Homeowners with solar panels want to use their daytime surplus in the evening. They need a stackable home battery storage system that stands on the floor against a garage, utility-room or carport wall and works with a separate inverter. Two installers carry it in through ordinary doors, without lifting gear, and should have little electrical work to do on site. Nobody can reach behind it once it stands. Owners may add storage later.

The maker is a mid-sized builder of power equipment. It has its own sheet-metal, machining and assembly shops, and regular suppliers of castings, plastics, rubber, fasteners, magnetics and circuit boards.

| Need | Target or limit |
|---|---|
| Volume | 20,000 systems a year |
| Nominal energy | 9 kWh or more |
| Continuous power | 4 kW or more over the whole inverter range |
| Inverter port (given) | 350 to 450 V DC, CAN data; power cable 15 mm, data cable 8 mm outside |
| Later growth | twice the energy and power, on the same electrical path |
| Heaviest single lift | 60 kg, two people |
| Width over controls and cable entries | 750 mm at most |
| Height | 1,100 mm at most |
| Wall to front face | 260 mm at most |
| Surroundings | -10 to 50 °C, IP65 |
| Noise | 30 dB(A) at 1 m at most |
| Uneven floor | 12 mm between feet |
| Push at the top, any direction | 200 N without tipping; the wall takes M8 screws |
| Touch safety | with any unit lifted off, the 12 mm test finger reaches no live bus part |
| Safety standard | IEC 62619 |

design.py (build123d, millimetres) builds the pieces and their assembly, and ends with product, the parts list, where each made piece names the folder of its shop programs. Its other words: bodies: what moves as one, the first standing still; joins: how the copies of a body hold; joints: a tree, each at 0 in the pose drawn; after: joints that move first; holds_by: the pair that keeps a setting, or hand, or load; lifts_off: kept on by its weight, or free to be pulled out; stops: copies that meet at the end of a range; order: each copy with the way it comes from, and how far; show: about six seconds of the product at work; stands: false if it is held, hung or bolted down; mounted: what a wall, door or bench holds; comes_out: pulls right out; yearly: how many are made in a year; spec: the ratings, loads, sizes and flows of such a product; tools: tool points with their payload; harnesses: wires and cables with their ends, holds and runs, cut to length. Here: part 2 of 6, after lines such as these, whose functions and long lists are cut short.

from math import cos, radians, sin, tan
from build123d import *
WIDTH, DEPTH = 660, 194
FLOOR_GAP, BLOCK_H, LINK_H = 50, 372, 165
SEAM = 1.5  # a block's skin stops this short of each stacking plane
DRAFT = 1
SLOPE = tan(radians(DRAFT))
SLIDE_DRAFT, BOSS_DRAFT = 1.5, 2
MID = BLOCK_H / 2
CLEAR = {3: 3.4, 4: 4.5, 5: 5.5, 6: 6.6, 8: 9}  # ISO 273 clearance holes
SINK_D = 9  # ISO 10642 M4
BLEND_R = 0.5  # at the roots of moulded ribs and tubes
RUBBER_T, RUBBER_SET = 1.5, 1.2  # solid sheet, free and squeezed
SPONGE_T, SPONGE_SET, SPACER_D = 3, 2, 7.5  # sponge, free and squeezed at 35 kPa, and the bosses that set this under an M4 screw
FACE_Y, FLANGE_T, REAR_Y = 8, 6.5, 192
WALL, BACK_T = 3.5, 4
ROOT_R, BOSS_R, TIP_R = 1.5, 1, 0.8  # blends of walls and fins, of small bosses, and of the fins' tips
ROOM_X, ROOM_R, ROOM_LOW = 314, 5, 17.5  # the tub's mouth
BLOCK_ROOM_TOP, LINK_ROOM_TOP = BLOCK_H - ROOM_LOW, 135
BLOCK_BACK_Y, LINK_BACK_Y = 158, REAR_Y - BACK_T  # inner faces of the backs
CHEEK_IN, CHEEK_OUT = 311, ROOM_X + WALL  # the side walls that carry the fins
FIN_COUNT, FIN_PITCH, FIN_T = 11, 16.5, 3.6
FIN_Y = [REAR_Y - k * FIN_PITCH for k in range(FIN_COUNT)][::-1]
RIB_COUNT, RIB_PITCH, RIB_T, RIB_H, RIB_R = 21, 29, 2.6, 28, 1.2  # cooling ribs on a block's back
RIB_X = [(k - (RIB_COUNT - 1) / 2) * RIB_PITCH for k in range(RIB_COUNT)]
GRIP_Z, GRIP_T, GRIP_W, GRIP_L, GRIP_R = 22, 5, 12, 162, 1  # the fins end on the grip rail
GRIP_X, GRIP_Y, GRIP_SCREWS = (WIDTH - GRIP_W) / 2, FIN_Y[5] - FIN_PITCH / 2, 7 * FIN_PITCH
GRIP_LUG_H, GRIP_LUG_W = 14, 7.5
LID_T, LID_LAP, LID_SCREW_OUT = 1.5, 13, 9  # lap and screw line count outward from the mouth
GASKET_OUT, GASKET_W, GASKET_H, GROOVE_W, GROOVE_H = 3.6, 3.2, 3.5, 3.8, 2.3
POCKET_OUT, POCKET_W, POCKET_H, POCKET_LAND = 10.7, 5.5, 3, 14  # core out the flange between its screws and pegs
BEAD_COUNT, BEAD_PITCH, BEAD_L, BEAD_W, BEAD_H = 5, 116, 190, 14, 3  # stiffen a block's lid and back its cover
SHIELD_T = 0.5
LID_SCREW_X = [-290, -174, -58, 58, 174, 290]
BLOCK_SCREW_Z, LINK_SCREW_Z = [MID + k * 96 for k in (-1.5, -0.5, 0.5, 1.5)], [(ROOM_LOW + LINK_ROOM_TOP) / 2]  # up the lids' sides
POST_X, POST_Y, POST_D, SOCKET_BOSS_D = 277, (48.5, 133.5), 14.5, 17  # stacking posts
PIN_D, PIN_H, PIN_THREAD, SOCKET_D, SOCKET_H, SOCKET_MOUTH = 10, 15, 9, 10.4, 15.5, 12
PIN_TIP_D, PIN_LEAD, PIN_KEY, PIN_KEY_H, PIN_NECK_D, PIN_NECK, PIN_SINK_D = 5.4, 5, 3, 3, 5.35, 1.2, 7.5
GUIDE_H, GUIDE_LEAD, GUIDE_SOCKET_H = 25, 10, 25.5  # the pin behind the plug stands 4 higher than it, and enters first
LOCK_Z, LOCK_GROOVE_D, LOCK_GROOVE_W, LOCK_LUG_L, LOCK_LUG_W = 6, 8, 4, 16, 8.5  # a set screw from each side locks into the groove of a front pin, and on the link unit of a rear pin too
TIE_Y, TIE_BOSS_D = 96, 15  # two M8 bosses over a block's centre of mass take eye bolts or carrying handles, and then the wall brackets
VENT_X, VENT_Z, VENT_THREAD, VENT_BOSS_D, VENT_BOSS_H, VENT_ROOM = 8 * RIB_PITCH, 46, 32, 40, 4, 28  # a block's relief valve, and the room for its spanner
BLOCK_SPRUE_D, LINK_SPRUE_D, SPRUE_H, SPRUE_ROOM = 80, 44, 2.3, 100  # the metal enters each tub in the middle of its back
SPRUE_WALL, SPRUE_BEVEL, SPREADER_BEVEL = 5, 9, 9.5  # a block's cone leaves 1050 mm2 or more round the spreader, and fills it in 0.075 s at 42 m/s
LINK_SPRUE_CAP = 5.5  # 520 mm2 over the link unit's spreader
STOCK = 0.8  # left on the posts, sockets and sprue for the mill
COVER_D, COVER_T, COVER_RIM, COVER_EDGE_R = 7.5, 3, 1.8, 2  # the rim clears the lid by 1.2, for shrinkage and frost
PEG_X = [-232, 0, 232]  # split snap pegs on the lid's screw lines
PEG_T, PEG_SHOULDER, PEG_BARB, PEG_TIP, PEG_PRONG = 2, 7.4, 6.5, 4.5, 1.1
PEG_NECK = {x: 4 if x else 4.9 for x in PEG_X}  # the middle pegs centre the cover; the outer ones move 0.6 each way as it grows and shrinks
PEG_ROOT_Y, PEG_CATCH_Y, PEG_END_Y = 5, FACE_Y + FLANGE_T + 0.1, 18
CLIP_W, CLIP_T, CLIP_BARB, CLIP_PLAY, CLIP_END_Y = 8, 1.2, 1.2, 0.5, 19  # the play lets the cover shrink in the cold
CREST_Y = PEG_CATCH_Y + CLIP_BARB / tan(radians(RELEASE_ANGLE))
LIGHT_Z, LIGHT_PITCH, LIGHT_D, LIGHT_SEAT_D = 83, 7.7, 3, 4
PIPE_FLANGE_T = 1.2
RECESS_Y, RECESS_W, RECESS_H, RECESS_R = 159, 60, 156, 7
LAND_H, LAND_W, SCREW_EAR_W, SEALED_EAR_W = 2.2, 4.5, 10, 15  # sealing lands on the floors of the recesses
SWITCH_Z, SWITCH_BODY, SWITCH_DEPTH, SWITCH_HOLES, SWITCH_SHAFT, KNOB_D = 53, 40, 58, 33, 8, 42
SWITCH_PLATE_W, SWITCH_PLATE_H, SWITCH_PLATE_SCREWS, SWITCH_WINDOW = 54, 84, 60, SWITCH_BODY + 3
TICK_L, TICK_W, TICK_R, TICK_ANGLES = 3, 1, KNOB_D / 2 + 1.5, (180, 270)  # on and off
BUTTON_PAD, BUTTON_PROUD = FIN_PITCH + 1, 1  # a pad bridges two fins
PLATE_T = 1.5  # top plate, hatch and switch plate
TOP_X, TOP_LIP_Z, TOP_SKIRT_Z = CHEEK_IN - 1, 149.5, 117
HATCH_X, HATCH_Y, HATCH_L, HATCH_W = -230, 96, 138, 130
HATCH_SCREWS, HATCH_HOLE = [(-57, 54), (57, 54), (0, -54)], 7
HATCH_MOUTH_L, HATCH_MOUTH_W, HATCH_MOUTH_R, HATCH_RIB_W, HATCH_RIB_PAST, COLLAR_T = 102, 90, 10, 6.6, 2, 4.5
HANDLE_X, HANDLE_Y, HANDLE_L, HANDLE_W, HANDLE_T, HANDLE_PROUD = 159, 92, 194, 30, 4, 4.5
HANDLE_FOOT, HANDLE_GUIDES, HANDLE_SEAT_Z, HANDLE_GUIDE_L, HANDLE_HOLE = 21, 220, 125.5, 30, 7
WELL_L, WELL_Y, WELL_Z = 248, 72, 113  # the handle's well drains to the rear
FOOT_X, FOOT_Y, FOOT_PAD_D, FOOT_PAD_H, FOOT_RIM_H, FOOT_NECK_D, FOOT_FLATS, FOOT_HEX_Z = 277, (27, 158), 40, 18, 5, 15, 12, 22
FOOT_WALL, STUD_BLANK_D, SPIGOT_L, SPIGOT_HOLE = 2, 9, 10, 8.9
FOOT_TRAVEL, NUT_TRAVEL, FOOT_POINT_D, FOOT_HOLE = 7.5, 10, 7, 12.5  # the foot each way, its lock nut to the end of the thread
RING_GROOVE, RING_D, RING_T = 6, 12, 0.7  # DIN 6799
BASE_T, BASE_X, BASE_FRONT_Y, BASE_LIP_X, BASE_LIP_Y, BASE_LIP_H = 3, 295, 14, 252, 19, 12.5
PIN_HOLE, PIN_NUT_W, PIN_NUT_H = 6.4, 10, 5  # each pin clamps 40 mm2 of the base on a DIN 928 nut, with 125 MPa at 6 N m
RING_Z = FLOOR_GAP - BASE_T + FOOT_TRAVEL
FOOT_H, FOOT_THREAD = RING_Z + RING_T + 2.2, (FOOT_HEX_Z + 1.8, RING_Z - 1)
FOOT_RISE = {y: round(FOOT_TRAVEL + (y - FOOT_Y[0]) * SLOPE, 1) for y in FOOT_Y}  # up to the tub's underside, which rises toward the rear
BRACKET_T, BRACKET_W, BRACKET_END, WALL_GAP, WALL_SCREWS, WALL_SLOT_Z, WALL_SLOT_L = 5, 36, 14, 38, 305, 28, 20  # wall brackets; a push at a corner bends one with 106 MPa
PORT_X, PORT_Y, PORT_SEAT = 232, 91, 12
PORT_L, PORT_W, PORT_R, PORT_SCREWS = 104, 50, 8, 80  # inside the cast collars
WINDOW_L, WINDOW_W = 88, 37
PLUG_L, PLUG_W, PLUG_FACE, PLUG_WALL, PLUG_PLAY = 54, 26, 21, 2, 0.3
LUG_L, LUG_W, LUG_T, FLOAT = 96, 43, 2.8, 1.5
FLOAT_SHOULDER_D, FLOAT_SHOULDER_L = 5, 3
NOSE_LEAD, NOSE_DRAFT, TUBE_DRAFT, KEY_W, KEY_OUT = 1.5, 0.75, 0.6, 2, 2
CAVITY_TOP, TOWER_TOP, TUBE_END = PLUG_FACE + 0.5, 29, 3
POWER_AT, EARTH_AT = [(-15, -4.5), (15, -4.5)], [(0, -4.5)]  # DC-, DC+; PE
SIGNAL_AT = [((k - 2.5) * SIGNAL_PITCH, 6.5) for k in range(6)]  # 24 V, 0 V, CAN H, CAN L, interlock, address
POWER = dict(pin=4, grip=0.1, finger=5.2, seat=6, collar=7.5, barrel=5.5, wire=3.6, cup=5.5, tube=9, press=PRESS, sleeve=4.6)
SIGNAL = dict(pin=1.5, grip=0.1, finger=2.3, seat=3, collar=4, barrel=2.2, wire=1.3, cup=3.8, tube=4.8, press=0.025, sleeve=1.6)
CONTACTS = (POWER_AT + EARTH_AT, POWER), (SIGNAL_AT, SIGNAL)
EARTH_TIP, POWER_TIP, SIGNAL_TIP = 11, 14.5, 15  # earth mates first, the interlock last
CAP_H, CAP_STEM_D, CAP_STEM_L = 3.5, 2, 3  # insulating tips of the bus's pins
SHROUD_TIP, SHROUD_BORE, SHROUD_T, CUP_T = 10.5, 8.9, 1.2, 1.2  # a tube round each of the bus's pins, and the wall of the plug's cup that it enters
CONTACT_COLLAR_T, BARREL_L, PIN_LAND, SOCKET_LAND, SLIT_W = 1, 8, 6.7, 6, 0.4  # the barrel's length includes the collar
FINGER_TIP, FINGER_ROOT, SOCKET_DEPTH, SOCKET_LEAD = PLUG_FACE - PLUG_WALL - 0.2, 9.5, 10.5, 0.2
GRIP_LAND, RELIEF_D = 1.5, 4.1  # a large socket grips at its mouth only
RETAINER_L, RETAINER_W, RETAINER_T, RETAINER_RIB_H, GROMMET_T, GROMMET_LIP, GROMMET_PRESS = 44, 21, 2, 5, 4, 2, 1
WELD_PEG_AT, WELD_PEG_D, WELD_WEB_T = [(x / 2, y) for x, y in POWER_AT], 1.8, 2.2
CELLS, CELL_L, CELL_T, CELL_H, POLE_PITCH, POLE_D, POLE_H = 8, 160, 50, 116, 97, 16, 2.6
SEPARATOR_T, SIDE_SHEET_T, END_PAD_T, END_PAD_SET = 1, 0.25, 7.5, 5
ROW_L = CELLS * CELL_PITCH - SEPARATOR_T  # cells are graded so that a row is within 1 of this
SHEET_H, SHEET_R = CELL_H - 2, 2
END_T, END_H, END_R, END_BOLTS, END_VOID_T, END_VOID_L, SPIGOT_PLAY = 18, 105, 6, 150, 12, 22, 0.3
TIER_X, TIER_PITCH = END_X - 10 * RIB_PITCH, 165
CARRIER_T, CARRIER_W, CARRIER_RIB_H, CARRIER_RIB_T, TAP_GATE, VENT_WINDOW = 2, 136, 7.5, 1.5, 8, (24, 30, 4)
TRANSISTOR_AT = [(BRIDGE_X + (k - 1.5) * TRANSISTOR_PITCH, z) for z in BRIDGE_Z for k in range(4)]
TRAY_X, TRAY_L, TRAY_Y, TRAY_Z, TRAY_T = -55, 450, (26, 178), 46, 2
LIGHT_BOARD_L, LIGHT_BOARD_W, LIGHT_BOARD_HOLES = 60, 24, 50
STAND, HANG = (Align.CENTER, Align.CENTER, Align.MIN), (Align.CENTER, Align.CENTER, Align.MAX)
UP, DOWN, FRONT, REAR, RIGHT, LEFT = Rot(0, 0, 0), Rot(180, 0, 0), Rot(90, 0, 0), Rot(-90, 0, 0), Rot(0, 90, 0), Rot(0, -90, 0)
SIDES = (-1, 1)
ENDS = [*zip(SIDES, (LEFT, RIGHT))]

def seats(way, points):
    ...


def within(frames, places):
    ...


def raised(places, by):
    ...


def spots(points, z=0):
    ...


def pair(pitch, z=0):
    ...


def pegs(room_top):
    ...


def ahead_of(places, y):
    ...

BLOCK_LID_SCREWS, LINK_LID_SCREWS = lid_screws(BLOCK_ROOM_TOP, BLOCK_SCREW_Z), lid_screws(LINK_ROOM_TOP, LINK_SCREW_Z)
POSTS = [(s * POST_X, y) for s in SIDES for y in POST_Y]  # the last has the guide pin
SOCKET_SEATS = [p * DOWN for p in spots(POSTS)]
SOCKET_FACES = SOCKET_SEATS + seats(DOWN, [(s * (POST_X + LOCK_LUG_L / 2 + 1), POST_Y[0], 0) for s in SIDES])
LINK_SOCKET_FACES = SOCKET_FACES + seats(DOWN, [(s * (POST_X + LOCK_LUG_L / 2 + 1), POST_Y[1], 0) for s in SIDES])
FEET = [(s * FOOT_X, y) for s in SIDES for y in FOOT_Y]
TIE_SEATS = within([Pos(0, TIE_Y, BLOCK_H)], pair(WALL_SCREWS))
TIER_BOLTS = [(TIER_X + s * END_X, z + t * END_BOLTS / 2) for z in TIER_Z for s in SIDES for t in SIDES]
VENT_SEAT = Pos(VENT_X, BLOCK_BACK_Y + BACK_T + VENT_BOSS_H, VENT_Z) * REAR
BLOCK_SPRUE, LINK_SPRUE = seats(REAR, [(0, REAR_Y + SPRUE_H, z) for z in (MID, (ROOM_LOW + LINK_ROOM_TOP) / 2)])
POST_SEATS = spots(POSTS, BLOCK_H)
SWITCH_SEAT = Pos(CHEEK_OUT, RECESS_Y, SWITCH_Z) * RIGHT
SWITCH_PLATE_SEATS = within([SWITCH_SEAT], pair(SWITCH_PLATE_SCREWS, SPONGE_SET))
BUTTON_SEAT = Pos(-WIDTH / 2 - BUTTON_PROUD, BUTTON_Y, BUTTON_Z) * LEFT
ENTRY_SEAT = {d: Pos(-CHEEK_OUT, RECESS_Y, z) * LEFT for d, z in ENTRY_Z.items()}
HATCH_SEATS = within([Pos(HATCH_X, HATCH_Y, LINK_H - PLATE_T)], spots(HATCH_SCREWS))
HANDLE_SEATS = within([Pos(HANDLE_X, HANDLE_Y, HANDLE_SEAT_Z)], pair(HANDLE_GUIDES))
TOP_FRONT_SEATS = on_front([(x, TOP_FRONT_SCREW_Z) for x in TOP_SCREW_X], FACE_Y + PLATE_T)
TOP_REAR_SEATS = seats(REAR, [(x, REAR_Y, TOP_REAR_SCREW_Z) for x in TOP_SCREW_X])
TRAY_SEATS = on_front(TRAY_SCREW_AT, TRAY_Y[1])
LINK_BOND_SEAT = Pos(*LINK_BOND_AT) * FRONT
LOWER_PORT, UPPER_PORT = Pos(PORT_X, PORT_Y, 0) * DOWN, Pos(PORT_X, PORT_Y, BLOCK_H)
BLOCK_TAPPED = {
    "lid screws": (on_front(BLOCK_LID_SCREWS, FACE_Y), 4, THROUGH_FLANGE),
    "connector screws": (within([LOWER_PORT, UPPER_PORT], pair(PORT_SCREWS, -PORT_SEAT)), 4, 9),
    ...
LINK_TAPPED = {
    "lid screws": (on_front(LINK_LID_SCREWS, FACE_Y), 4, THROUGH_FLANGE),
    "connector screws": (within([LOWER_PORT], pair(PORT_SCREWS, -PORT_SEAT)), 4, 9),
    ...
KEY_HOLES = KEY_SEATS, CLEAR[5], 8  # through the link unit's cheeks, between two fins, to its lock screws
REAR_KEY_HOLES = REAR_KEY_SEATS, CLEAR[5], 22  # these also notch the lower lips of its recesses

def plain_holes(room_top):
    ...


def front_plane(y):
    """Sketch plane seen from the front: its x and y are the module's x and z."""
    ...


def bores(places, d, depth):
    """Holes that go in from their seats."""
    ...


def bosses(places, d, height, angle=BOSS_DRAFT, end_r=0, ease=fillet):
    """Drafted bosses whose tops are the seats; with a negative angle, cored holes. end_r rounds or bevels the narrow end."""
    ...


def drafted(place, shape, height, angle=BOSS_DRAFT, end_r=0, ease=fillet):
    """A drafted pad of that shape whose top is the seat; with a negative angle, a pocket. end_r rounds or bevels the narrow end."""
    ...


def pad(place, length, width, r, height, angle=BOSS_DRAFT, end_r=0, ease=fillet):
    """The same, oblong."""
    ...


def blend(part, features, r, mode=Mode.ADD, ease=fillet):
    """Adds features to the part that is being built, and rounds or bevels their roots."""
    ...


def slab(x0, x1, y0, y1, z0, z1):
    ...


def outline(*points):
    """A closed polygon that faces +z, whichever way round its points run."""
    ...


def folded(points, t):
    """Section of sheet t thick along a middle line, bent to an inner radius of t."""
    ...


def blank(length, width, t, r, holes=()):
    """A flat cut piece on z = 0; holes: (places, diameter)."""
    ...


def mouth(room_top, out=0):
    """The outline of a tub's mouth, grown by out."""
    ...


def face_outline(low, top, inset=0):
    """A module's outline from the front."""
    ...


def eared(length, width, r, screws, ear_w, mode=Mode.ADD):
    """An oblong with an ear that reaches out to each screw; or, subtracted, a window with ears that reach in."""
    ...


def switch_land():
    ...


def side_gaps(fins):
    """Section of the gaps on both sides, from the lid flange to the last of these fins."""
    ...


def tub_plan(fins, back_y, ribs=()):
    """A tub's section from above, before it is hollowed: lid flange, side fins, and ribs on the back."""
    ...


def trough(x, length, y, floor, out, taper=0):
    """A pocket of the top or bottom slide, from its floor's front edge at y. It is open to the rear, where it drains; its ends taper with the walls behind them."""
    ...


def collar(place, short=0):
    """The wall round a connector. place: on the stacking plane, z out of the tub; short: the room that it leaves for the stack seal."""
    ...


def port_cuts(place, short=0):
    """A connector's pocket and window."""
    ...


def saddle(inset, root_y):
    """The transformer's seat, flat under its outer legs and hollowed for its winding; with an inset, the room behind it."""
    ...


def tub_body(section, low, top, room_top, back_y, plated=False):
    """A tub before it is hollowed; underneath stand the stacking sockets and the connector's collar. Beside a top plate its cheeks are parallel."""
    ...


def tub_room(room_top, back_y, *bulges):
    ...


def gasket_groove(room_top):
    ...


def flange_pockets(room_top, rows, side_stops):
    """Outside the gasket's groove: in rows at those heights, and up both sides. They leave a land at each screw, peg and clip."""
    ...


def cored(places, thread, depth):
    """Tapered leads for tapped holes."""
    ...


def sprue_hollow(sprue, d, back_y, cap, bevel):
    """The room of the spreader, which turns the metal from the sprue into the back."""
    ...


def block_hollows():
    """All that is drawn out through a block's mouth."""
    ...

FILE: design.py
def hand_rooms():
    """Under the grip rails; drawn out to the left, and to the right."""
    front, rear = FACE_Y + FLANGE_T + 2, REAR_Y - FIN_T - 1
    return [[pad(Pos(s * WIDTH / 2, (front + rear) / 2, 0) * way, 2 * (ROOM_LOW - WALL - 2), rear - front, 3, WIDTH / 2 - CHEEK_IN + 2, -SLIDE_DRAFT)] for s, way in ENDS]


def block_leads():
    """Cored from the rear."""
    return [cored([VENT_SEAT], VENT_THREAD, BACK_T + VENT_BOSS_H + 2), saddle(WALL, DEPTH)]


def block_casting():
    top, back_out = BLOCK_H - SEAM, BLOCK_BACK_Y + BACK_T
    rib_h = REAR_Y - back_out + 1
    with BuildPart() as part:
        add(tub_body(tub_plan(FIN_Y, BLOCK_BACK_Y, RIB_X), SEAM, top, BLOCK_ROOM_TOP, BLOCK_BACK_Y))
        # lugs for the grip rails' screws
        blend(part, [pad(Pos(s * (GRIP_X + 3.5), GRIP_Y + t * GRIP_SCREWS / 2, GRIP_Z) * way, 2 * GRIP_LUG_H, GRIP_LUG_W, 3, 14, SLIDE_DRAFT, ROOT_R) for s, way in ENDS for t in SIDES], BOSS_R)
        # room for the rails, and for the hands under them
        with BuildSketch():
            add(side_gaps(FIN_Y[-1:]))
        extrude(amount=GRIP_Z, mode=Mode.SUBTRACT)
        add(sum(hand_rooms(), []), mode=Mode.SUBTRACT)
        # stacking posts, lifting bosses and the plug's collar
        blend(part, [bosses(raised(POST_SEATS, STOCK), POST_D, ROOM_LOW + 1), bosses(raised(TIE_SEATS, STOCK), TIE_BOSS_D, ROOM_LOW + 1), collar(UPPER_PORT)], ROOT_R)
        # one rib stops short of the relief valve, and three of the sprue's cone; bosses stand among the others
        add([pad(Pos(x, DEPTH, z) * REAR, ribs * RIB_PITCH, length, 2, DEPTH - back_out, -SLIDE_DRAFT)
             for x, z, ribs, length in ((VENT_X, 0, 1, 2 * (VENT_Z + VENT_ROOM)), (0, MID, 3, SPRUE_ROOM))], mode=Mode.SUBTRACT)
        blend(part, [bosses([BLOCK_SPRUE], BLOCK_SPRUE_D, rib_h + SPRUE_H, 3, SPRUE_BEVEL, chamfer), bosses([VENT_SEAT], VENT_BOSS_D, VENT_BOSS_H + 1, 3),
                     bosses(seats(REAR, [(x, back_out + 17, z) for x, z in TIER_BOLTS]), 11, 18, end_r=2, ease=chamfer)], BOSS_R)
        add(bosses(seats(REAR, [(x, back_out + 6, z) for x, z in TRANSISTOR_AT]), 4, 6, 30))
        add([*block_hollows(), *port_cuts(LOWER_PORT, SPONGE_SET), *port_cuts(UPPER_PORT),
             *[cored([p], d, STOCK + ROOM_LOW + (p.position.Y - FACE_Y) * SLOPE - WALL) for d, places in ((6, POST_SEATS), (8, TIE_SEATS)) for p in raised(places, STOCK)]], mode=Mode.SUBTRACT)
        add(block_leads(), mode=Mode.SUBTRACT)
        # dimples over the feet's studs
        add(bosses(seats(DOWN, [(x, y, FOOT_H + FOOT_RISE[y] - FLOOR_GAP - 1) for x, y in FEET]), RING_D, 1, -50), mode=Mode.SUBTRACT)
        # a notch for each side clip of the cover
        add([slab(s * (WIDTH / 2 - CLIP_T - CLIP_PLAY), s * WIDTH, 0, FACE_Y + FLANGE_T, MID - CLIP_W / 2 - CLIP_PLAY, MID + CLIP_W / 2 + CLIP_PLAY) for s in SIDES], mode=Mode.SUBTRACT)
    return part.part


def link_hollows():
    """All that is drawn out through the link unit's mouth. Its inside steps down under the handle's well, and its flange is rebated for the top plate."""
    bulge = pad(Pos(HANDLE_X, WELL_Y - WALL, LINK_H) * FRONT, WELL_L + 2 * WALL - 2, 2 * (LINK_H - WELL_Z + WALL), WALL + ROOT_R, REAR_Y - WELL_Y + WALL, DRAFT, WALL)
    with BuildPart() as room:
        add(tub_room(LINK_ROOM_TOP, LINK_BACK_Y, bulge))
        # bosses inside the back, for the gear tray, over the blind holes and for the earth screw
        blend(room, [bosses(places, 8, LINK_BACK_Y + 1 - TRAY_Y[1], end_r=r) for places, r in ((TRAY_SEATS, 0), (ahead_of(TOP_REAR_SEATS, TRAY_Y[1] + 1), 3))], TIP_R, Mode.SUBTRACT)
        blend(room, bosses([LINK_BOND_SEAT], 10, LINK_BACK_Y + 1 - LINK_BOND_SEAT.position.Y), BOSS_R, Mode.SUBTRACT)
        add([cored(TRAY_SEATS, 4, 8), cored([LINK_BOND_SEAT], 5, 12.5), sprue_hollow(LINK_SPRUE, LINK_SPRUE_D, LINK_BACK_Y, LINK_SPRUE_CAP, BLEND_R)])
    rebate = pad(Pos(0, FACE_Y, LINK_H) * FRONT, 2 * (TOP_X + ROOT_R), 2 * (LINK_H - TOP_LIP_Z + 1.2), 2, PLATE_T, -5, BOSS_R)
    return [room.part, rebate, gasket_groove(LINK_ROOM_TOP), *flange_pockets(LINK_ROOM_TOP, [ROOM_LOW - POCKET_OUT], LINK_SCREW_Z)]


def link_leads():
    """Cored from the left, from the right and from the rear."""
    return ([cored([BUTTON_SEAT], 12, 19), *[cored([p], d, 9) for d, p in ENTRY_SEAT.items()]],
            [pad(SWITCH_SEAT, SWITCH_WINDOW, SWITCH_WINDOW, 3, 9, -3)],
            [cored(TOP_REAR_SEATS, 4, 9.5)])


def hatch_collar(place):
    """The wall round the hatch's mouth. A rib runs out past each screw, and rises there to the hatch, which sets the gasket's squeeze."""
    tips = [Vector(screw) + Vector(screw).normalized() * HATCH_RIB_PAST for screw in HATCH_SCREWS]
    with BuildPart() as wall:
        add(drafted(Pos(0, 0, SPONGE_SET), eared(HATCH_MOUTH_L + 2 * COLLAR_T, HATCH_MOUTH_W + 2 * COLLAR_T, HATCH_MOUTH_R + COLLAR_T, tips, HATCH_RIB_W), LINK_H - LINK_ROOM_TOP, DRAFT))
        add(blank(HATCH_L, HATCH_W, SPONGE_SET, 1) - bosses(spots(HATCH_SCREWS, SPONGE_SET), SCREW_EAR_W, SPONGE_SET), mode=Mode.SUBTRACT)
    return place * wall.part


def link_casting():
    hatch, rise = Pos(HATCH_X, HATCH_Y, LINK_H - PLATE_T - SPONGE_SET), WIDTH / 2 - CHEEK_OUT
    with BuildPart() as part:
        add(tub_body(tub_plan([y for y in FIN_Y if y < RECESS_Y - RECESS_W / 2], LINK_BACK_Y), 0, LINK_H, LINK_ROOM_TOP, LINK_BACK_Y, plated=True))
        # a recess in each end, the left one for the glands and the vent, and the handle's well
        add([trough(HANDLE_X, WELL_L, WELL_Y, WELL_Z, LINK_H, -DRAFT), *[pad(Pos(s * WIDTH / 2, RECESS_Y, LINK_H / 2) * way, RECESS_H, RECESS_W, RECESS_R, rise + LAND_H, -3, ROOT_R) for s, way in ENDS]], mode=Mode.SUBTRACT)
        blend(part, [drafted(SWITCH_SEAT, switch_land(), LAND_H + 1, 3), *[bosses([p], d + 2 * LAND_W - 1, LAND_H + 1, 3) for d, p in ENTRY_SEAT.items()]], BOSS_R)
        add(bosses(SWITCH_PLATE_SEATS, SPACER_D, SPONGE_SET, 3))
        # the hatch's collar, bosses for the handle's guides and the button, and the sprue's stub
        blend(part, [hatch_collar(hatch), bosses(HANDLE_SEATS, 11, HANDLE_SEAT_Z - WELL_Z + 1), bosses([LINK_SPRUE], LINK_SPRUE_D, SPRUE_H + 1, 3)], ROOT_R)
        blend(part, pad(BUTTON_SEAT, BUTTON_PAD, BUTTON_PAD, BOSS_R, rise + BUTTON_PROUD + 1.5), TIP_R)
        add([*link_hollows(), *port_cuts(LOWER_PORT, SPONGE_SET), slab(-CHEEK_IN, CHEEK_IN, 0, FACE_Y + 2 * FLANGE_T, LINK_H - 2 * PLATE_T, LINK_H),
             pad(hatch, HATCH_MOUTH_L, HATCH_MOUTH_W, HATCH_MOUTH_R, LINK_H - LINK_ROOM_TOP + 3, -1.75),
             cored(HANDLE_SEATS, 5, 10.5), cored(HATCH_SEATS, 4, 8), *sum(link_leads(), [])], mode=Mode.SUBTRACT)
    return part.part


def machined(casting, posts, tapped, room_top):
    with BuildPart() as part:
        add(casting)
        add([bores(raised(posts, STOCK), SOCKET_BOSS_D + 2, STOCK), *[bores(places, d, depth) for places, d, depth, *_ in (tapped | plain_holes(room_top)).values()]], mode=Mode.SUBTRACT)
        with Locations(*SOCKET_SEATS):  # lead-ins
            Cone(SOCKET_MOUTH / 2 - 2, SOCKET_MOUTH / 2, 2, align=HANG, mode=Mode.SUBTRACT)
    return part.part


def make_block_housing():
    with BuildPart() as part:
        add(machined(block_casting(), SOCKET_FACES + POST_SEATS + TIE_SEATS, BLOCK_TAPPED, BLOCK_ROOM_TOP))
        with Locations(*POST_SEATS):  # room for the necks of the locating pins
            Cone(2.5, PIN_SINK_D / 2, PIN_SINK_D / 2 - 2.5, align=HANG, mode=Mode.SUBTRACT)
    return part.part


def make_link_housing():
    with BuildPart() as part:
        add(machined(link_casting(), LINK_SOCKET_FACES, LINK_TAPPED, LINK_ROOM_TOP))
        add([bores(*KEY_HOLES), bores(*REAR_KEY_HOLES)], mode=Mode.SUBTRACT)
        with Locations(*HATCH_SEATS):  # clear of the screws' heads, which are deeper than the hatch
            Cone(2, HATCH_HOLE / 2, HATCH_HOLE / 2 - 2, align=HANG, mode=Mode.SUBTRACT)
    return part.part


def lid(room_top, screws):
    with BuildPart() as part:
        with BuildSketch() as flat:
            add(mouth(room_top, LID_LAP))
            with Locations(*screws):
                Circle(CLEAR[4] / 2, mode=Mode.SUBTRACT)
            with Locations(*[(x, z) for z in (ROOM_LOW - LID_LAP, room_top + LID_LAP) for x in PEG_X]):  # notches for the cover's pegs
                RectangleRounded(PEG_SHOULDER + 3, 2 * (LID_LAP - LID_SCREW_OUT + PEG_T), 1.5, mode=Mode.SUBTRACT)
            rows = flat.vertices().group_by(Axis.Y)
            fillet([v for v in rows[0] + rows[-1] if abs(v.X) < LID_SCREW_X[-1]], 1)
        extrude(amount=LID_T)
    return part.part


BEAD_AT = [((k - (BEAD_COUNT - 1) / 2) * BEAD_PITCH, MID) for k in range(BEAD_COUNT)]


def make_block_lid():
    with BuildPart() as part:
        add(lid(BLOCK_ROOM_TOP, BLOCK_LID_SCREWS))
        for top, mode in ((BEAD_H + LID_T, Mode.ADD), (BEAD_H, Mode.SUBTRACT)):
            add([pad(p, BEAD_W, BEAD_L, BEAD_W / 2 - 1, BEAD_H, 45) for p in spots(BEAD_AT, top)], mode=mode)
    return part.part


def make_flame_shield():
    """Lines the lid where the cells' vents face it."""
    return blank(ROW_L, TIER_PITCH + CARRIER_W, SHIELD_T, 6)


def make_link_lid():
    with BuildPart() as part:
        add(lid(LINK_ROOM_TOP, LINK_LID_SCREWS))
        with Locations((0, LIGHT_Z)):
            with GridLocations(LIGHT_PITCH, 0, 3, 1):
                Hole(LIGHT_SEAT_D / 2)
            with GridLocations(LIGHT_BOARD_HOLES, 0, 2, 1):
                Hole(STANDOFF_D / 2)
    return part.part


def lid_gasket(room_top):
    """Sponge, drawn free. The lid squeezes it by a third with 0.3 N a millimetre, and bows 0.05 between its screws."""
    with BuildPart() as part:
        with BuildSketch():
            add(mouth(room_top, GASKET_OUT + GASKET_W / 2))
            add(mouth(room_top, GASKET_OUT - GASKET_W / 2), mode=Mode.SUBTRACT)
        extrude(amount=GASKET_H)
        fillet(part.edges().filter_by(Plane.XY), TIP_R)
    return part.part


def make_block_gasket():
    return lid_gasket(BLOCK_ROOM_TOP)


def make_link_gasket():
    return lid_gasket(LINK_ROOM_TOP)


def peg_outline(neck):
    """A fork: its shoulders bear on the tub's flange, and its barbs begin 0.1 behind it. A prong is strained 1.8% as it passes."""
    shoulder, barb, slit = PEG_SHOULDER / 2, PEG_BARB / 2, neck / 2 - PEG_PRONG
    half = [(shoulder + 0.1, 1 - COVER_T), (shoulder, -FACE_Y), (neck / 2, -FACE_Y), (neck / 2, -PEG_CATCH_Y), (barb, -CREST_Y), (barb, -CREST_Y - 0.3),
            (PEG_TIP / 2, -PEG_END_Y), (slit + 0.15, -PEG_END_Y), (slit, -PEG_ROOT_Y)]
    with BuildSketch() as fork:
        add(outline(*half, *[(-x, z) for x, z in half[::-1]]))
        fillet(fork.vertices().group_by(Axis.Y)[-2], TIP_R)
    return fork.sketch


def snap_peg(neck):
    with BuildPart() as peg:
        with BuildSketch(Plane.XZ):
            add(peg_outline(neck))
        extrude(amount=PEG_T / 2, both=True)
        draft(peg.faces().filter_by(Axis.Y), Plane.XY.offset(-COVER_T), -0.75)
    return peg.part


def cover_blank(low, top):
    with BuildPart() as part:
        with BuildSketch(Plane.XY.offset(-COVER_D)):
            add(face_outline(low, top))
        extrude(amount=COVER_D, taper=DRAFT)
        fillet(part.faces().sort_by(Axis.Z)[-1].edges(), COVER_EDGE_R)
    return part.part


def cover(low, top, room_top):
    """The show face lies on z = 0, the rim and pegs below it."""
    forks = [Pos(x, z) * snap_peg(PEG_NECK[x]) for x, z in pegs(room_top)]
    with BuildPart() as part:
        add(cover_blank(low, top))
        with BuildSketch(Plane.XY.offset(-COVER_D)):
            add(face_outline(low, top, COVER_RIM))
        extrude(amount=COVER_D - COVER_T, taper=DRAFT, mode=Mode.SUBTRACT)
        fillet(part.faces().filter_by(Plane.XY).sort_by(Axis.Z)[1].edges(), 0.8)
        blend(part, forks, BLEND_R)
    return part.part


def make_block_cover():
    edge, arm = WIDTH / 2, WIDTH / 2 - CLIP_T
    clip = [(edge, -COVER_D), (arm, -COVER_D), (arm, -PEG_CATCH_Y), (arm - CLIP_BARB, -CREST_Y), (edge - 0.9, -CLIP_END_Y), (edge - 0.1, -CLIP_END_Y)]
    with BuildPart() as part:
        add(cover(SEAM, BLOCK_H - SEAM, BLOCK_ROOM_TOP))
        with BuildSketch(front_plane(MID)):
            for s in SIDES:
                add(outline(*[(s * x, z) for x, z in clip]))
        extrude(amount=CLIP_W / 2, both=True)
        fillet([part.edges().sort_by_distance((s * arm, MID, -COVER_D))[0] for s in SIDES], BLEND_R)
    return part.part


def make_link_cover():
    with BuildPart() as part:
        add(cover(0, LINK_H, LINK_ROOM_TOP))
        with Locations((0, LIGHT_Z)):
            with GridLocations(LIGHT_PITCH, 0, 3, 1):
                Hole(LIGHT_D / 2 + 0.2)
    return part.part


def make_grip_rail():
    with BuildPart() as part:
        with BuildSketch(Plane.XZ):
            RectangleRounded(GRIP_W, GRIP_T, GRIP_R, align=(Align.CENTER, Align.MIN))
        extrude(amount=GRIP_L / 2, both=True)
        with Locations(*[(0, s * GRIP_SCREWS / 2, GRIP_T) for s in SIDES]):
            CounterSinkHole(CLEAR[4] / 2, SINK_D / 2, counter_sink_angle=90)
    return part.part


def pin_profile(thread_d, high, lead):
    """Half section of a stacking pin, from the tip of its M6 thread."""
    neck = PIN_NECK_D / 2
    return [(0, -PIN_THREAD), (2.3, -PIN_THREAD), (thread_d / 2, 0.7 - PIN_THREAD), *([(thread_d / 2, -PIN_NECK), (neck, -PIN_NECK)] if thread_d > PIN_NECK_D else []),
            (neck, -0.2), (neck + 0.2, 0), (PIN_D / 2 - 0.2, 0), (PIN_D / 2, 0.2), (PIN_D / 2, high - lead), (PIN_TIP_D / 2, high), (0, high)]


def stacking_pin(high, lead):
    with BuildPart() as part:
        with BuildSketch(Plane.XZ):
            add(outline(*pin_profile(6, high, lead)))
        revolve(axis=Axis.Z)
        with BuildSketch(Plane.XY.offset(high)):
            RegularPolygon(PIN_KEY / 2, 6, major_radius=False)
        extrude(amount=-PIN_KEY_H, mode=Mode.SUBTRACT)
        add(Pos(0, 0, LOCK_Z - LOCK_GROOVE_W / 2) * make_sleeve(LOCK_GROOVE_D, SOCKET_D, LOCK_GROOVE_W), mode=Mode.SUBTRACT)
    return part.part


def make_locating_pin():
    return stacking_pin(PIN_H, PIN_LEAD)


def make_guide_pin():
    return stacking_pin(GUIDE_H, GUIDE_LEAD)


# ---- Top of the link unit
def make_top_plate():
    y0, y1, z = FACE_Y + PLATE_T / 2, REAR_Y + PLATE_T / 2, LINK_H - PLATE_T / 2
    with BuildPart() as part:
        with BuildSketch(Plane.YZ):
            add(folded([(y0, TOP_LIP_Z), (y0, z), (y1, z), (y1, TOP_SKIRT_Z)], PLATE_T))
        extrude(amount=TOP_X, both=True)
        fillet(part.edges().filter_by(Axis.Y).filter_by_position(Axis.Z, TOP_SKIRT_Z - 1, TOP_LIP_Z + 1), 2)
        with BuildSketch(Plane.XY.offset(LINK_H)):
            with Locations((HATCH_X, HATCH_Y)):
                RectangleRounded(HATCH_L + 1, HATCH_W + 1, 6.5)
            with Locations(*[(HANDLE_X + s * (HANDLE_L + HANDLE_FOOT - HANDLE_T - 2) / 2, HANDLE_Y) for s in SIDES]):
                RectangleRounded(HANDLE_FOOT + HANDLE_T + 3, HANDLE_W + 2, 1.5)  # the handle's feet pass here
        extrude(amount=-PLATE_T, mode=Mode.SUBTRACT)
        add(bores(raised(TOP_FRONT_SEATS + TOP_REAR_SEATS, PLATE_T), CLEAR[4], PLATE_T), mode=Mode.SUBTRACT)
    return part.part


def make_hatch():
    with BuildPart() as part:
        add(blank(HATCH_L, HATCH_W, PLATE_T, 6))
        with Locations(*spots(HATCH_SCREWS, PLATE_T)):
            CounterSinkHole(HATCH_HOLE / 2, SINK_D / 2, counter_sink_angle=90)
    return part.part


def ring(length, width, r, land, t):
    """A flat seal round an opening of that size."""
    with BuildPart() as part:
        with BuildSketch():
            RectangleRounded(length + 2 * land, width + 2 * land, r + land)
            RectangleRounded(length, width, r, mode=Mode.SUBTRACT)
        extrude(amount=t)
    return part.part


def make_hatch_gasket():
    return ring(HATCH_MOUTH_L, HATCH_MOUTH_W, HATCH_MOUTH_R, COLLAR_T - 0.7, SPONGE_T)


def make_handle():
    leg, toe = (HANDLE_L - HANDLE_T) / 2, HANDLE_L / 2 + HANDLE_FOOT
    low, high = HANDLE_T / 2, LINK_H + HANDLE_PROUD - HANDLE_SEAT_Z - HANDLE_T / 2
    with BuildPart() as part:
        with BuildSketch(Plane.XZ):
            add(folded([(-toe, low), (-leg, low), (-leg, high), (leg, high), (leg, low), (toe, low)], HANDLE_T))
        extrude(amount=HANDLE_W / 2, both=True)
        fillet([e for e in part.edges().filter_by(Axis.Z) if abs(e.center().X) > toe - 1], 3)
        add(bores(pair(HANDLE_GUIDES, HANDLE_T), HANDLE_HOLE, HANDLE_T), mode=Mode.SUBTRACT)
    return part.part


SWITCH_SCREWS = [(s * SWITCH_HOLES / 2, t * SWITCH_HOLES / 2) for s in SIDES for t in SIDES]
TICKS = [Rot(0, 0, angle) * Pos(TICK_R, 0, PLATE_T) for angle in TICK_ANGLES]


def make_switch_plate():
    with BuildPart() as part:
        add(blank(SWITCH_PLATE_H, SWITCH_PLATE_W, PLATE_T, 8, [(pair(SWITCH_PLATE_SCREWS), CLEAR[4]), (SWITCH_SCREWS, CLEAR[3]), ([(0, 0)], SWITCH_SHAFT + 2)]))
        with Locations(*TICKS):
            Box(TICK_L, TICK_W, 0.2, align=HANG, mode=Mode.SUBTRACT)
    return part.part


def make_switch_gasket():
    """Between the tub and the plate, round the window and both screws."""
    with BuildPart() as part:
        with BuildSketch():
            add(switch_land())
            RectangleRounded(SWITCH_WINDOW + 1, SWITCH_WINDOW + 1, 3.5, mode=Mode.SUBTRACT)
            with Locations(*pair(SWITCH_PLATE_SCREWS)):
                Circle(SPACER_D / 2 + 0.25, mode=Mode.SUBTRACT)
        extrude(amount=SPONGE_T)
    return part.part


def make_isolator_gasket():
    """Between the plate and the isolator's face, round its shaft and its four screws."""
    with BuildPart() as part:
        add(blank(SWITCH_WINDOW, SWITCH_WINDOW, RUBBER_T, 3, [(SWITCH_SCREWS, CLEAR[3])]))
        add(blank(SWITCH_HOLES - 1, SWITCH_HOLES - 1, RUBBER_T, 10), mode=Mode.SUBTRACT)
    return part.part


def make_light_pipe():
    """Bonded into the lid from behind, which seals its hole; its tip lies flush in the cover."""
    seat, rod = LIGHT_SEAT_D / 2 - 0.05, LIGHT_D / 2
    with BuildPart() as part:
        with BuildSketch(Plane.XZ):
            add(outline((0, -4.5), (rod - 0.05, -4.5), (rod, -PIPE_FLANGE_T), (3.5, -PIPE_FLANGE_T), (3.45, 0), (seat, 0), (seat, LID_T), (rod, 3), (rod - 0.08, FACE_Y), (0, FACE_Y)))
        revolve(axis=Axis.Z)
    return part.part


# ---- Base and wall
def make_base():
    """Its top face is the lowest stacking plane; the first block locks on its pins."""
    y0, y1, z = BASE_LIP_Y + BASE_T / 2, REAR_Y + BASE_T / 2, -BASE_T / 2
    with BuildPart() as part:
        with BuildSketch(Plane.YZ):
            add(folded([(y0, BASE_LIP_H), (y0, z), (y1, z), (y1, BASE_LIP_H)], BASE_T))
        extrude(amount=BASE_X, both=True)
        fillet(part.edges().filter_by(Axis.Y).group_by(Axis.Z)[-1].group_by(Axis.Y)[-1], 4)
        for s in SIDES:  # the front lip stops short of the feet, at a relief
            add(slab(s * BASE_LIP_X, s * BASE_X, BASE_LIP_Y, BASE_LIP_Y + 3 * BASE_T, -BASE_T, BASE_LIP_H), mode=Mode.SUBTRACT)
            add(slab(s * (BASE_LIP_X + 4), s * BASE_X, BASE_FRONT_Y, BASE_LIP_Y + 3 * BASE_T, -BASE_T, 0))
        fillet(part.edges().filter_by(Axis.Z).group_by(Axis.Y)[0], 4)
        add([bores(spots(FEET), FOOT_HOLE, BASE_T), bores(spots(POSTS), PIN_HOLE, BASE_T)], mode=Mode.SUBTRACT)
        with BuildSketch():  # air rises through these slots to the cooling ribs
            with Locations((0, REAR_Y - 19)):
                with GridLocations(3 * RIB_PITCH, 0, 5, 1):
                    SlotOverall(70, 14)
        extrude(amount=-BASE_T, mode=Mode.SUBTRACT)
    return part.part


def make_foot_pad():
    """Hollow underneath, round a boss for the stud."""
    rim, bore, low = FOOT_PAD_D / 2, SPIGOT_HOLE / 2, FOOT_PAD_H - SPIGOT_L
    boss, inner = bore + FOOT_WALL, rim - FOOT_WALL
    with BuildPart() as part:
        with BuildSketch(Plane.XZ) as section:
            add(outline((inner, 0), (rim, 0), (rim - 0.1, FOOT_RIM_H), (FOOT_NECK_D / 2, FOOT_PAD_H), (bore, FOOT_PAD_H), (bore, low),
                        (boss - 0.3, low), (boss, FOOT_PAD_H - FOOT_WALL), (inner - 0.1, FOOT_RIM_H - 0.8)))
            fillet([v for v in section.vertices() if v.X > bore + 1 and 1 < v.Y < FOOT_PAD_H - 1], TIP_R)
        revolve(axis=Axis.Z)
    return part.part


def stud_profile():
    """Half section of the foot's stud before it is rolled, from its point down: shank, hexagon and spigot."""
    point, shaft, corner = FOOT_POINT_D / 2, STUD_BLANK_D / 2, 0.58 * FOOT_FLATS
    top, low = FOOT_H, FOOT_PAD_H - SPIGOT_L
    return [(0, top), (point - 0.2, top), (point, top - 0.2), (point, FOOT_THREAD[1] + 0.6), (shaft, FOOT_THREAD[1]), (shaft, FOOT_HEX_Z + 0.3), (shaft + 0.3, FOOT_HEX_Z),
            (corner, FOOT_HEX_Z), (corner, FOOT_PAD_H), (shaft, FOOT_PAD_H), (shaft, low + 1), (shaft - 0.5, low), (0, low)]


def make_foot_stud():
    """Its knurled spigot is pressed into the pad. A ring in the groove of its point stops it on the weld nut."""
    with BuildPart() as part:
        with BuildSketch(Plane.XZ):
            add(outline(*stud_profile()))
        revolve(axis=Axis.Z)
        add(hexagon(FOOT_FLATS, 0, 2 * RING_Z), mode=Mode.INTERSECT)
        add(bores([Pos(0, 0, FOOT_THREAD[1])], 10, FOOT_THREAD[1] - FOOT_THREAD[0]))
        add(Pos(0, 0, RING_Z) * make_sleeve(RING_GROOVE, RING_D, RING_T + 0.05), mode=Mode.SUBTRACT)
    return part.part

def make_connector_cap():
    """Closes the lowest collar, which sinks into it."""
    return blank(PORT_L + 2 * COLLAR_T + 4, PORT_W + 2 * COLLAR_T + 4, SPONGE_T, PORT_R + COLLAR_T + 2)


def make_wall_bracket():
    """An angle: its long leg is bolted from above to a lifting boss at the origin, and the short one takes an M8 wall screw from the front."""
    z, wall = BRACKET_T / 2, REAR_Y + WALL_GAP - TIE_Y
    with BuildPart() as part:
        with BuildSketch(Plane.YZ):
            add(folded([(-BRACKET_END, z), (wall - z, z), (wall - z, WALL_SLOT_Z + WALL_SLOT_L)], BRACKET_T))
        extrude(amount=BRACKET_W / 2, both=True)
        fillet(part.edges().filter_by(Axis.Z).group_by(Axis.Y)[0] + part.edges().filter_by(Axis.Y).group_by(Axis.Z)[-1], 4)
        Hole(CLEAR[8] / 2)
        with BuildSketch(front_plane(wall)):
            with Locations((0, WALL_SLOT_Z)):
                SlotOverall(WALL_SLOT_L, CLEAR[8], rotation=90)
        extrude(amount=BRACKET_T, mode=Mode.SUBTRACT)
    return part.part


# ---- Stack connector
def make_stack_seal():
    """Drawn free; 50 N of the next module's weight squeeze it by a third."""
    return ring(PORT_L, PORT_W, PORT_R, COLLAR_T, SPONGE_T)


def plug_key(out, top, foot):
    """The rib that lets the plug in one way round only, grown by out."""
    return pad(Pos(0, -PLUG_W / 2, top), KEY_W + 2 * out, 2 * (KEY_OUT + out), 0.7 + out / 4, top - foot, NOSE_DRAFT, BLEND_R)


PLUG_RETAINER, RECEPTACLE_RETAINER = Pos(0, 0, TUBE_END - CONTACT_COLLAR_T) * Rot(0, 180, 0), Pos(0, 0, TOWER_TOP + CONTACT_COLLAR_T)


def contact_tubes(retainer, roof):
    """A tube round each contact, and two webs between the large ones; they reach into the roof."""
    length = abs(retainer.position.Z - roof)
    with BuildPart() as tubes:
        with BuildSketch() as section:
            with Locations(*POWER_AT, *EARTH_AT):
                Circle(POWER["tube"] / 2)
            SlotCenterPoint(*EARTH_AT, POWER_AT[1], WELD_WEB_T)
            fillet(section.vertices().group_by(Axis.Y)[0] + section.vertices().group_by(Axis.Y)[-1], 2 * BLEND_R)
        extrude(amount=-length)
        draft(tubes.faces().filter_by(Plane.XY, reverse=True), Plane.XY, TUBE_DRAFT)
        add(bosses(spots(SIGNAL_AT), SIGNAL["tube"], length, TUBE_DRAFT))
    return retainer * Pos(0, 0, -CONTACT_COLLAR_T) * tubes.part


def weld_posts(retainer):
    """On the webs; the retainer is welded on their pegs by ultrasound."""
    tops = within([retainer], spots(WELD_PEG_AT))
    return [*[pad(p, 4, WELD_WEB_T - 0.1, 0.5, CONTACT_COLLAR_T, 2) for p in tops], bores(raised(tops, RETAINER_T), WELD_PEG_D, RETAINER_T)]


def make_contact_retainer():
    """Bears on the contacts' collars against the force of mating; its rib parts the bus from the signals."""
    rib_y = (POWER_AT[0][1] + POWER["barrel"] / 2 + SIGNAL_AT[0][1] - SIGNAL["barrel"] / 2) / 2
    with BuildPart() as part:
        add(pad(Pos(0, 0, RETAINER_T), RETAINER_L, RETAINER_W, 2, RETAINER_T, DRAFT))
        blend(part, pad(Pos(0, rib_y, RETAINER_T + RETAINER_RIB_H), RETAINER_L - 2, 1.2, 0.5, RETAINER_RIB_H + 1, DRAFT), BLEND_R)
        for points, d in [*[(points, size["barrel"] + 0.4) for points, size in CONTACTS], (WELD_PEG_AT, WELD_PEG_D)]:
            with Locations(*points):
                Hole(d / 2)
    return part.part


def socket_room(points, size):
    """A taper that grips the socket's seat, and runs on as the chamber of its fingers."""
    return bosses([p * DOWN for p in spots(points, TUBE_END)], size["seat"], PLUG_FACE - PLUG_WALL - TUBE_END, -TUBE_DRAFT)


def shrouds(out, root):
    """The tubes round the bus's pins, from their tips up to that height, grown by out."""
    tips, high = [p * DOWN for p in spots(POWER_AT, SHROUD_TIP - out)], root - SHROUD_TIP + out
    with BuildPart() as tubes:
        add(bosses(tips, SHROUD_BORE + 2 * (SHROUD_T + out), high, NOSE_DRAFT))
        add(bosses(tips, SHROUD_BORE - 2 * out, high, -NOSE_DRAFT), mode=Mode.SUBTRACT)
        fillet(tubes.edges().group_by(Axis.Z)[0], BLEND_R)
    return tubes.part


def shroud_cups():
    """They close the shrouds' grooves off from the plug's hollow, and run out into its wall."""
    r, floor = SHROUD_BORE / 2 + SHROUD_T + PLUG_PLAY + CUP_T, SHROUD_TIP - PLUG_PLAY - CUP_T
    with BuildSketch() as shape:
        with Locations((0, r / 2)):
            SlotCenterToCenter(r, 2 * r, rotation=90)
    return [drafted(p * DOWN, shape.sketch, PLUG_FACE - floor, NOSE_DRAFT, 2 * BLEND_R) for p in spots(POWER_AT, floor)]


def plug_hollow():
    roof = PLUG_FACE - PLUG_WALL
    with BuildPart() as room:
        add(pad(Pos(0, 0, roof), PLUG_L - 2 * PLUG_WALL, PLUG_W - 2 * PLUG_WALL, 2, roof + PORT_SEAT, NOSE_DRAFT, 2 * BLEND_R))
        blend(room, shroud_cups(), BLEND_R, Mode.SUBTRACT)
    return room.part


def make_plug():
    """The floating half, on top of each block; the locating pins bring its chamfered nose within reach. Its sockets are live, and lie behind holes that no finger enters."""
    with BuildPart() as part:
        add(pad(Pos(0, 0, PLUG_FACE), PLUG_L, PLUG_W, 4, PLUG_FACE + PORT_SEAT, NOSE_DRAFT))
        chamfer(part.faces().sort_by(Axis.Z)[-1].edges(), NOSE_LEAD)
        blend(part, plug_key(0, PLUG_FACE - 2 * NOSE_LEAD, -PORT_SEAT), TIP_R)
        blend(part, pad(Pos(0, 0, LUG_T - PORT_SEAT), LUG_L, LUG_W, 6, LUG_T, DRAFT), TIP_R)
        add(plug_hollow(), mode=Mode.SUBTRACT)
        blend(part, contact_tubes(PLUG_RETAINER, PLUG_FACE - PLUG_WALL), BLEND_R)
        for points, size in CONTACTS:
            add([socket_room(points, size), bosses(spots(points, PLUG_FACE), size["pin"] + 1.2, PLUG_WALL, -12)], mode=Mode.SUBTRACT)
        add(shrouds(PLUG_PLAY, PLUG_FACE), mode=Mode.SUBTRACT)
        add(weld_posts(PLUG_RETAINER))
        add(bores(pair(PORT_SCREWS, LUG_T - PORT_SEAT), FLOAT_SHOULDER_D + 2 * FLOAT, LUG_T), mode=Mode.SUBTRACT)
    return part.part


def make_plug_grommet():
    """Pushed into the plug's rear, it grips each wire, so that the plug's float doesn't bend them at their solder cups."""
    out = (PLUG_FACE - PLUG_WALL + PORT_SEAT - GROMMET_T) * tan(radians(NOSE_DRAFT)) + GROMMET_PRESS / 2 - PLUG_WALL
    with BuildPart() as part:
        add(pad(Pos(0, 0, GROMMET_T), PLUG_L + 2 * out, PLUG_W + 2 * out, 4 + out, GROMMET_T, NOSE_DRAFT, 2 * BLEND_R))
        for points, size in CONTACTS:
            blend(part, bosses(spots(points, GROMMET_T + GROMMET_LIP), size["sleeve"] + 2, GROMMET_LIP + 1, 15), BLEND_R)
            with Locations(*points):
                Hole(size["sleeve"] / 2)
    return part.part


RECEPTACLE_MOUTH = PORT_SEAT - SPONGE_SET - LUG_T


def make_receptacle():
    """The fixed half, under each module. Its shrouds and the pins' caps keep a finger off the bus from every side."""
    roof, out, depth = CAVITY_TOP + PLUG_WALL, PLUG_PLAY + PLUG_WALL, CAVITY_TOP - RECEPTACLE_MOUTH
    with BuildPart() as part:
        add(pad(Pos(0, 0, roof), PLUG_L + 2 * out, PLUG_W + 2 * out, 4 + out, depth + PLUG_WALL, NOSE_DRAFT, PLUG_WALL))
        blend(part, plug_key(out, roof - 2 * NOSE_LEAD, RECEPTACLE_MOUTH), TIP_R)
        blend(part, pad(Pos(0, 0, RECEPTACLE_MOUTH + LUG_T), LUG_L, LUG_W + 2, 6, LUG_T, DRAFT), BLEND_R)
        blend(part, contact_tubes(RECEPTACLE_RETAINER, roof), BLEND_R)
        add(pad(Pos(0, 0, CAVITY_TOP), PLUG_L + 2 * PLUG_PLAY, PLUG_W + 2 * PLUG_PLAY, 4 + PLUG_PLAY, depth, NOSE_DRAFT, 2 * BLEND_R), mode=Mode.SUBTRACT)
        chamfer(part.faces().sort_by(Axis.Z)[0].inner_wires()[0].edges(), NOSE_LEAD)
        add(plug_key(PLUG_PLAY, CAVITY_TOP - 2 * NOSE_LEAD, RECEPTACLE_MOUTH), mode=Mode.SUBTRACT)
        add([bosses(spots(points, TOWER_TOP), size["seat"], TOWER_TOP - CAVITY_TOP, -TUBE_DRAFT) for points, size in CONTACTS], mode=Mode.SUBTRACT)  # tapers that grip the pins' seats
        blend(part, shrouds(0, CAVITY_TOP + 1), BLEND_R)
        add([*weld_posts(RECEPTACLE_RETAINER), bosses(pair(PORT_SCREWS, PORT_SEAT), SPACER_D, SPONGE_SET)])
        add(bores(pair(PORT_SCREWS, PORT_SEAT), CLEAR[4], PORT_SEAT - RECEPTACLE_MOUTH), mode=Mode.SUBTRACT)
    return part.part


def make_receptacle_gasket():
    return ring(WINDOW_L, WINDOW_W, 4, (LUG_L - WINDOW_L) / 2, SPONGE_T)


def contact_tail(size, seat_end, way):
    """Half section of a contact from the end of its seat: collar and solder cup."""
    collar, barrel, back, end = size["collar"] / 2, size["barrel"] / 2, seat_end + way * CONTACT_COLLAR_T, seat_end + way * BARREL_L
    return [((size["seat"] + size["press"]) / 2, seat_end), (collar, seat_end), (collar, back), (barrel, back), (barrel, end)]


def pin_contour(size, tip, capped=False):
    pin, seat = size["pin"] / 2, (size["seat"] + size["press"]) / 2
    lead = 0.4 if capped else pin
    return [(pin - 0.4 * lead, tip), (pin, tip + lead), (pin, CAVITY_TOP), (seat - 0.3, CAVITY_TOP), (seat - PIN_LAND * tan(radians(TUBE_DRAFT)), TOWER_TOP - PIN_LAND), *contact_tail(size, TOWER_TOP, 1)]


def socket_contour(size):
    finger, seat = size["finger"] / 2, (size["seat"] + size["press"]) / 2
    return [(finger, FINGER_TIP), (finger, FINGER_ROOT - 0.05), (seat - SOCKET_LAND * tan(radians(TUBE_DRAFT)), TUBE_END + SOCKET_LAND), *contact_tail(size, TUBE_END, -1)]


def contact(contour, size):
    """A round contact, hollow for its wire."""
    tip, end = contour[0][1], contour[-1][1]
    with BuildPart() as part:
        with BuildSketch(Plane.XZ):
            add(outline((0, tip), *contour, (0, end)))
        revolve(axis=Axis.Z)
        add(bores([Pos(0, 0, end) * (UP if end > tip else DOWN)], size["wire"], size["cup"]), mode=Mode.SUBTRACT)
    return part.part


def contact_pin(size, tip):
    return contact(pin_contour(size, tip), size)


def socket_relief(size):
    """Half section of the wider bore behind a large socket's mouth."""
    bore, land, floor = (size["pin"] - size["grip"]) / 2, FINGER_TIP - GRIP_LAND, FINGER_ROOT - 0.3
    return [(bore, land), (RELIEF_D / 2, land - 0.5), (RELIEF_D / 2, floor), (bore, floor)]


def contact_socket(size, relieved=False):
    """Four slit fingers, bored under the pin so that they press on it: with 3 N each in a large socket, 0.6 N in a small one."""
    bore = size["pin"] - size["grip"]
    with BuildPart() as part:
        add(contact(socket_contour(size), size))
        with Locations((0, 0, FINGER_TIP)):
            CounterSinkHole(bore / 2, bore / 2 + SOCKET_LEAD, SOCKET_DEPTH, 90)
            with PolarLocations(0, 2, angular_range=180):
                Box(SLIT_W, size["collar"], FINGER_TIP - FINGER_ROOT, align=HANG, mode=Mode.SUBTRACT)
        if relieved:
            with BuildSketch(Plane.XZ):
                add(outline(*socket_relief(size)))
            revolve(axis=Axis.Z, mode=Mode.SUBTRACT)
    return part.part


CAP_HOLE = [Pos(0, 0, POWER_TIP) * DOWN], CAP_STEM_D, CAP_STEM_L + 0.5


def make_power_pin():
    with BuildPart() as part:
        add(contact(pin_contour(POWER, POWER_TIP, capped=True), POWER))
        add(bores(*CAP_HOLE), mode=Mode.SUBTRACT)
    return part.part


def make_pin_cap():
    """Its stem is bonded into the tip of a power pin, which lies on z = 0."""
    rim, stem = POWER["pin"] / 2 - 2.5 * POWER["grip"], CAP_STEM_D / 2 - 0.03
    with BuildPart() as part:
        with BuildSketch(Plane.XZ):
            add(outline((0, -CAP_STEM_L), (stem - 0.03, -CAP_STEM_L), (stem, 0), (rim, 0), (rim - 0.05, 1), (0.6 * rim, CAP_H), (0, CAP_H)))
        revolve(axis=Axis.Z)
    return part.part


def make_earth_pin():
    return contact_pin(POWER, EARTH_TIP)


def make_signal_pin():
    return contact_pin(SIGNAL, SIGNAL_TIP)


def make_power_socket():
    return contact_socket(POWER, relieved=True)


def make_signal_socket():
    return contact_socket(SIGNAL)


# ---- Cell tier
def make_cell():
    with BuildPart() as part:
        Box(CELL_L, CELL_T, CELL_H, align=STAND)
        with Locations((0, 0, CELL_H)):  # burst vent
            Box(0.16 * CELL_L, 0.4 * CELL_T, 1, align=HANG, mode=Mode.SUBTRACT)
    return part.part


def make_cell_poles():
    with BuildPart() as part:
        with Locations(*pair(POLE_PITCH, CELL_H)):
            Cylinder(POLE_D / 2, POLE_H, align=STAND)
    return part.part


def make_separator():
    return blank(CELL_L, SHEET_H, SEPARATOR_T, SHEET_R)


def make_end_pad():
    """Drawn free; the straps squeeze it by a third, and by 27 to 40% on the shortest and longest row."""
    return blank(CELL_L - 2 * END_R, END_H - 5, END_PAD_T, 3)
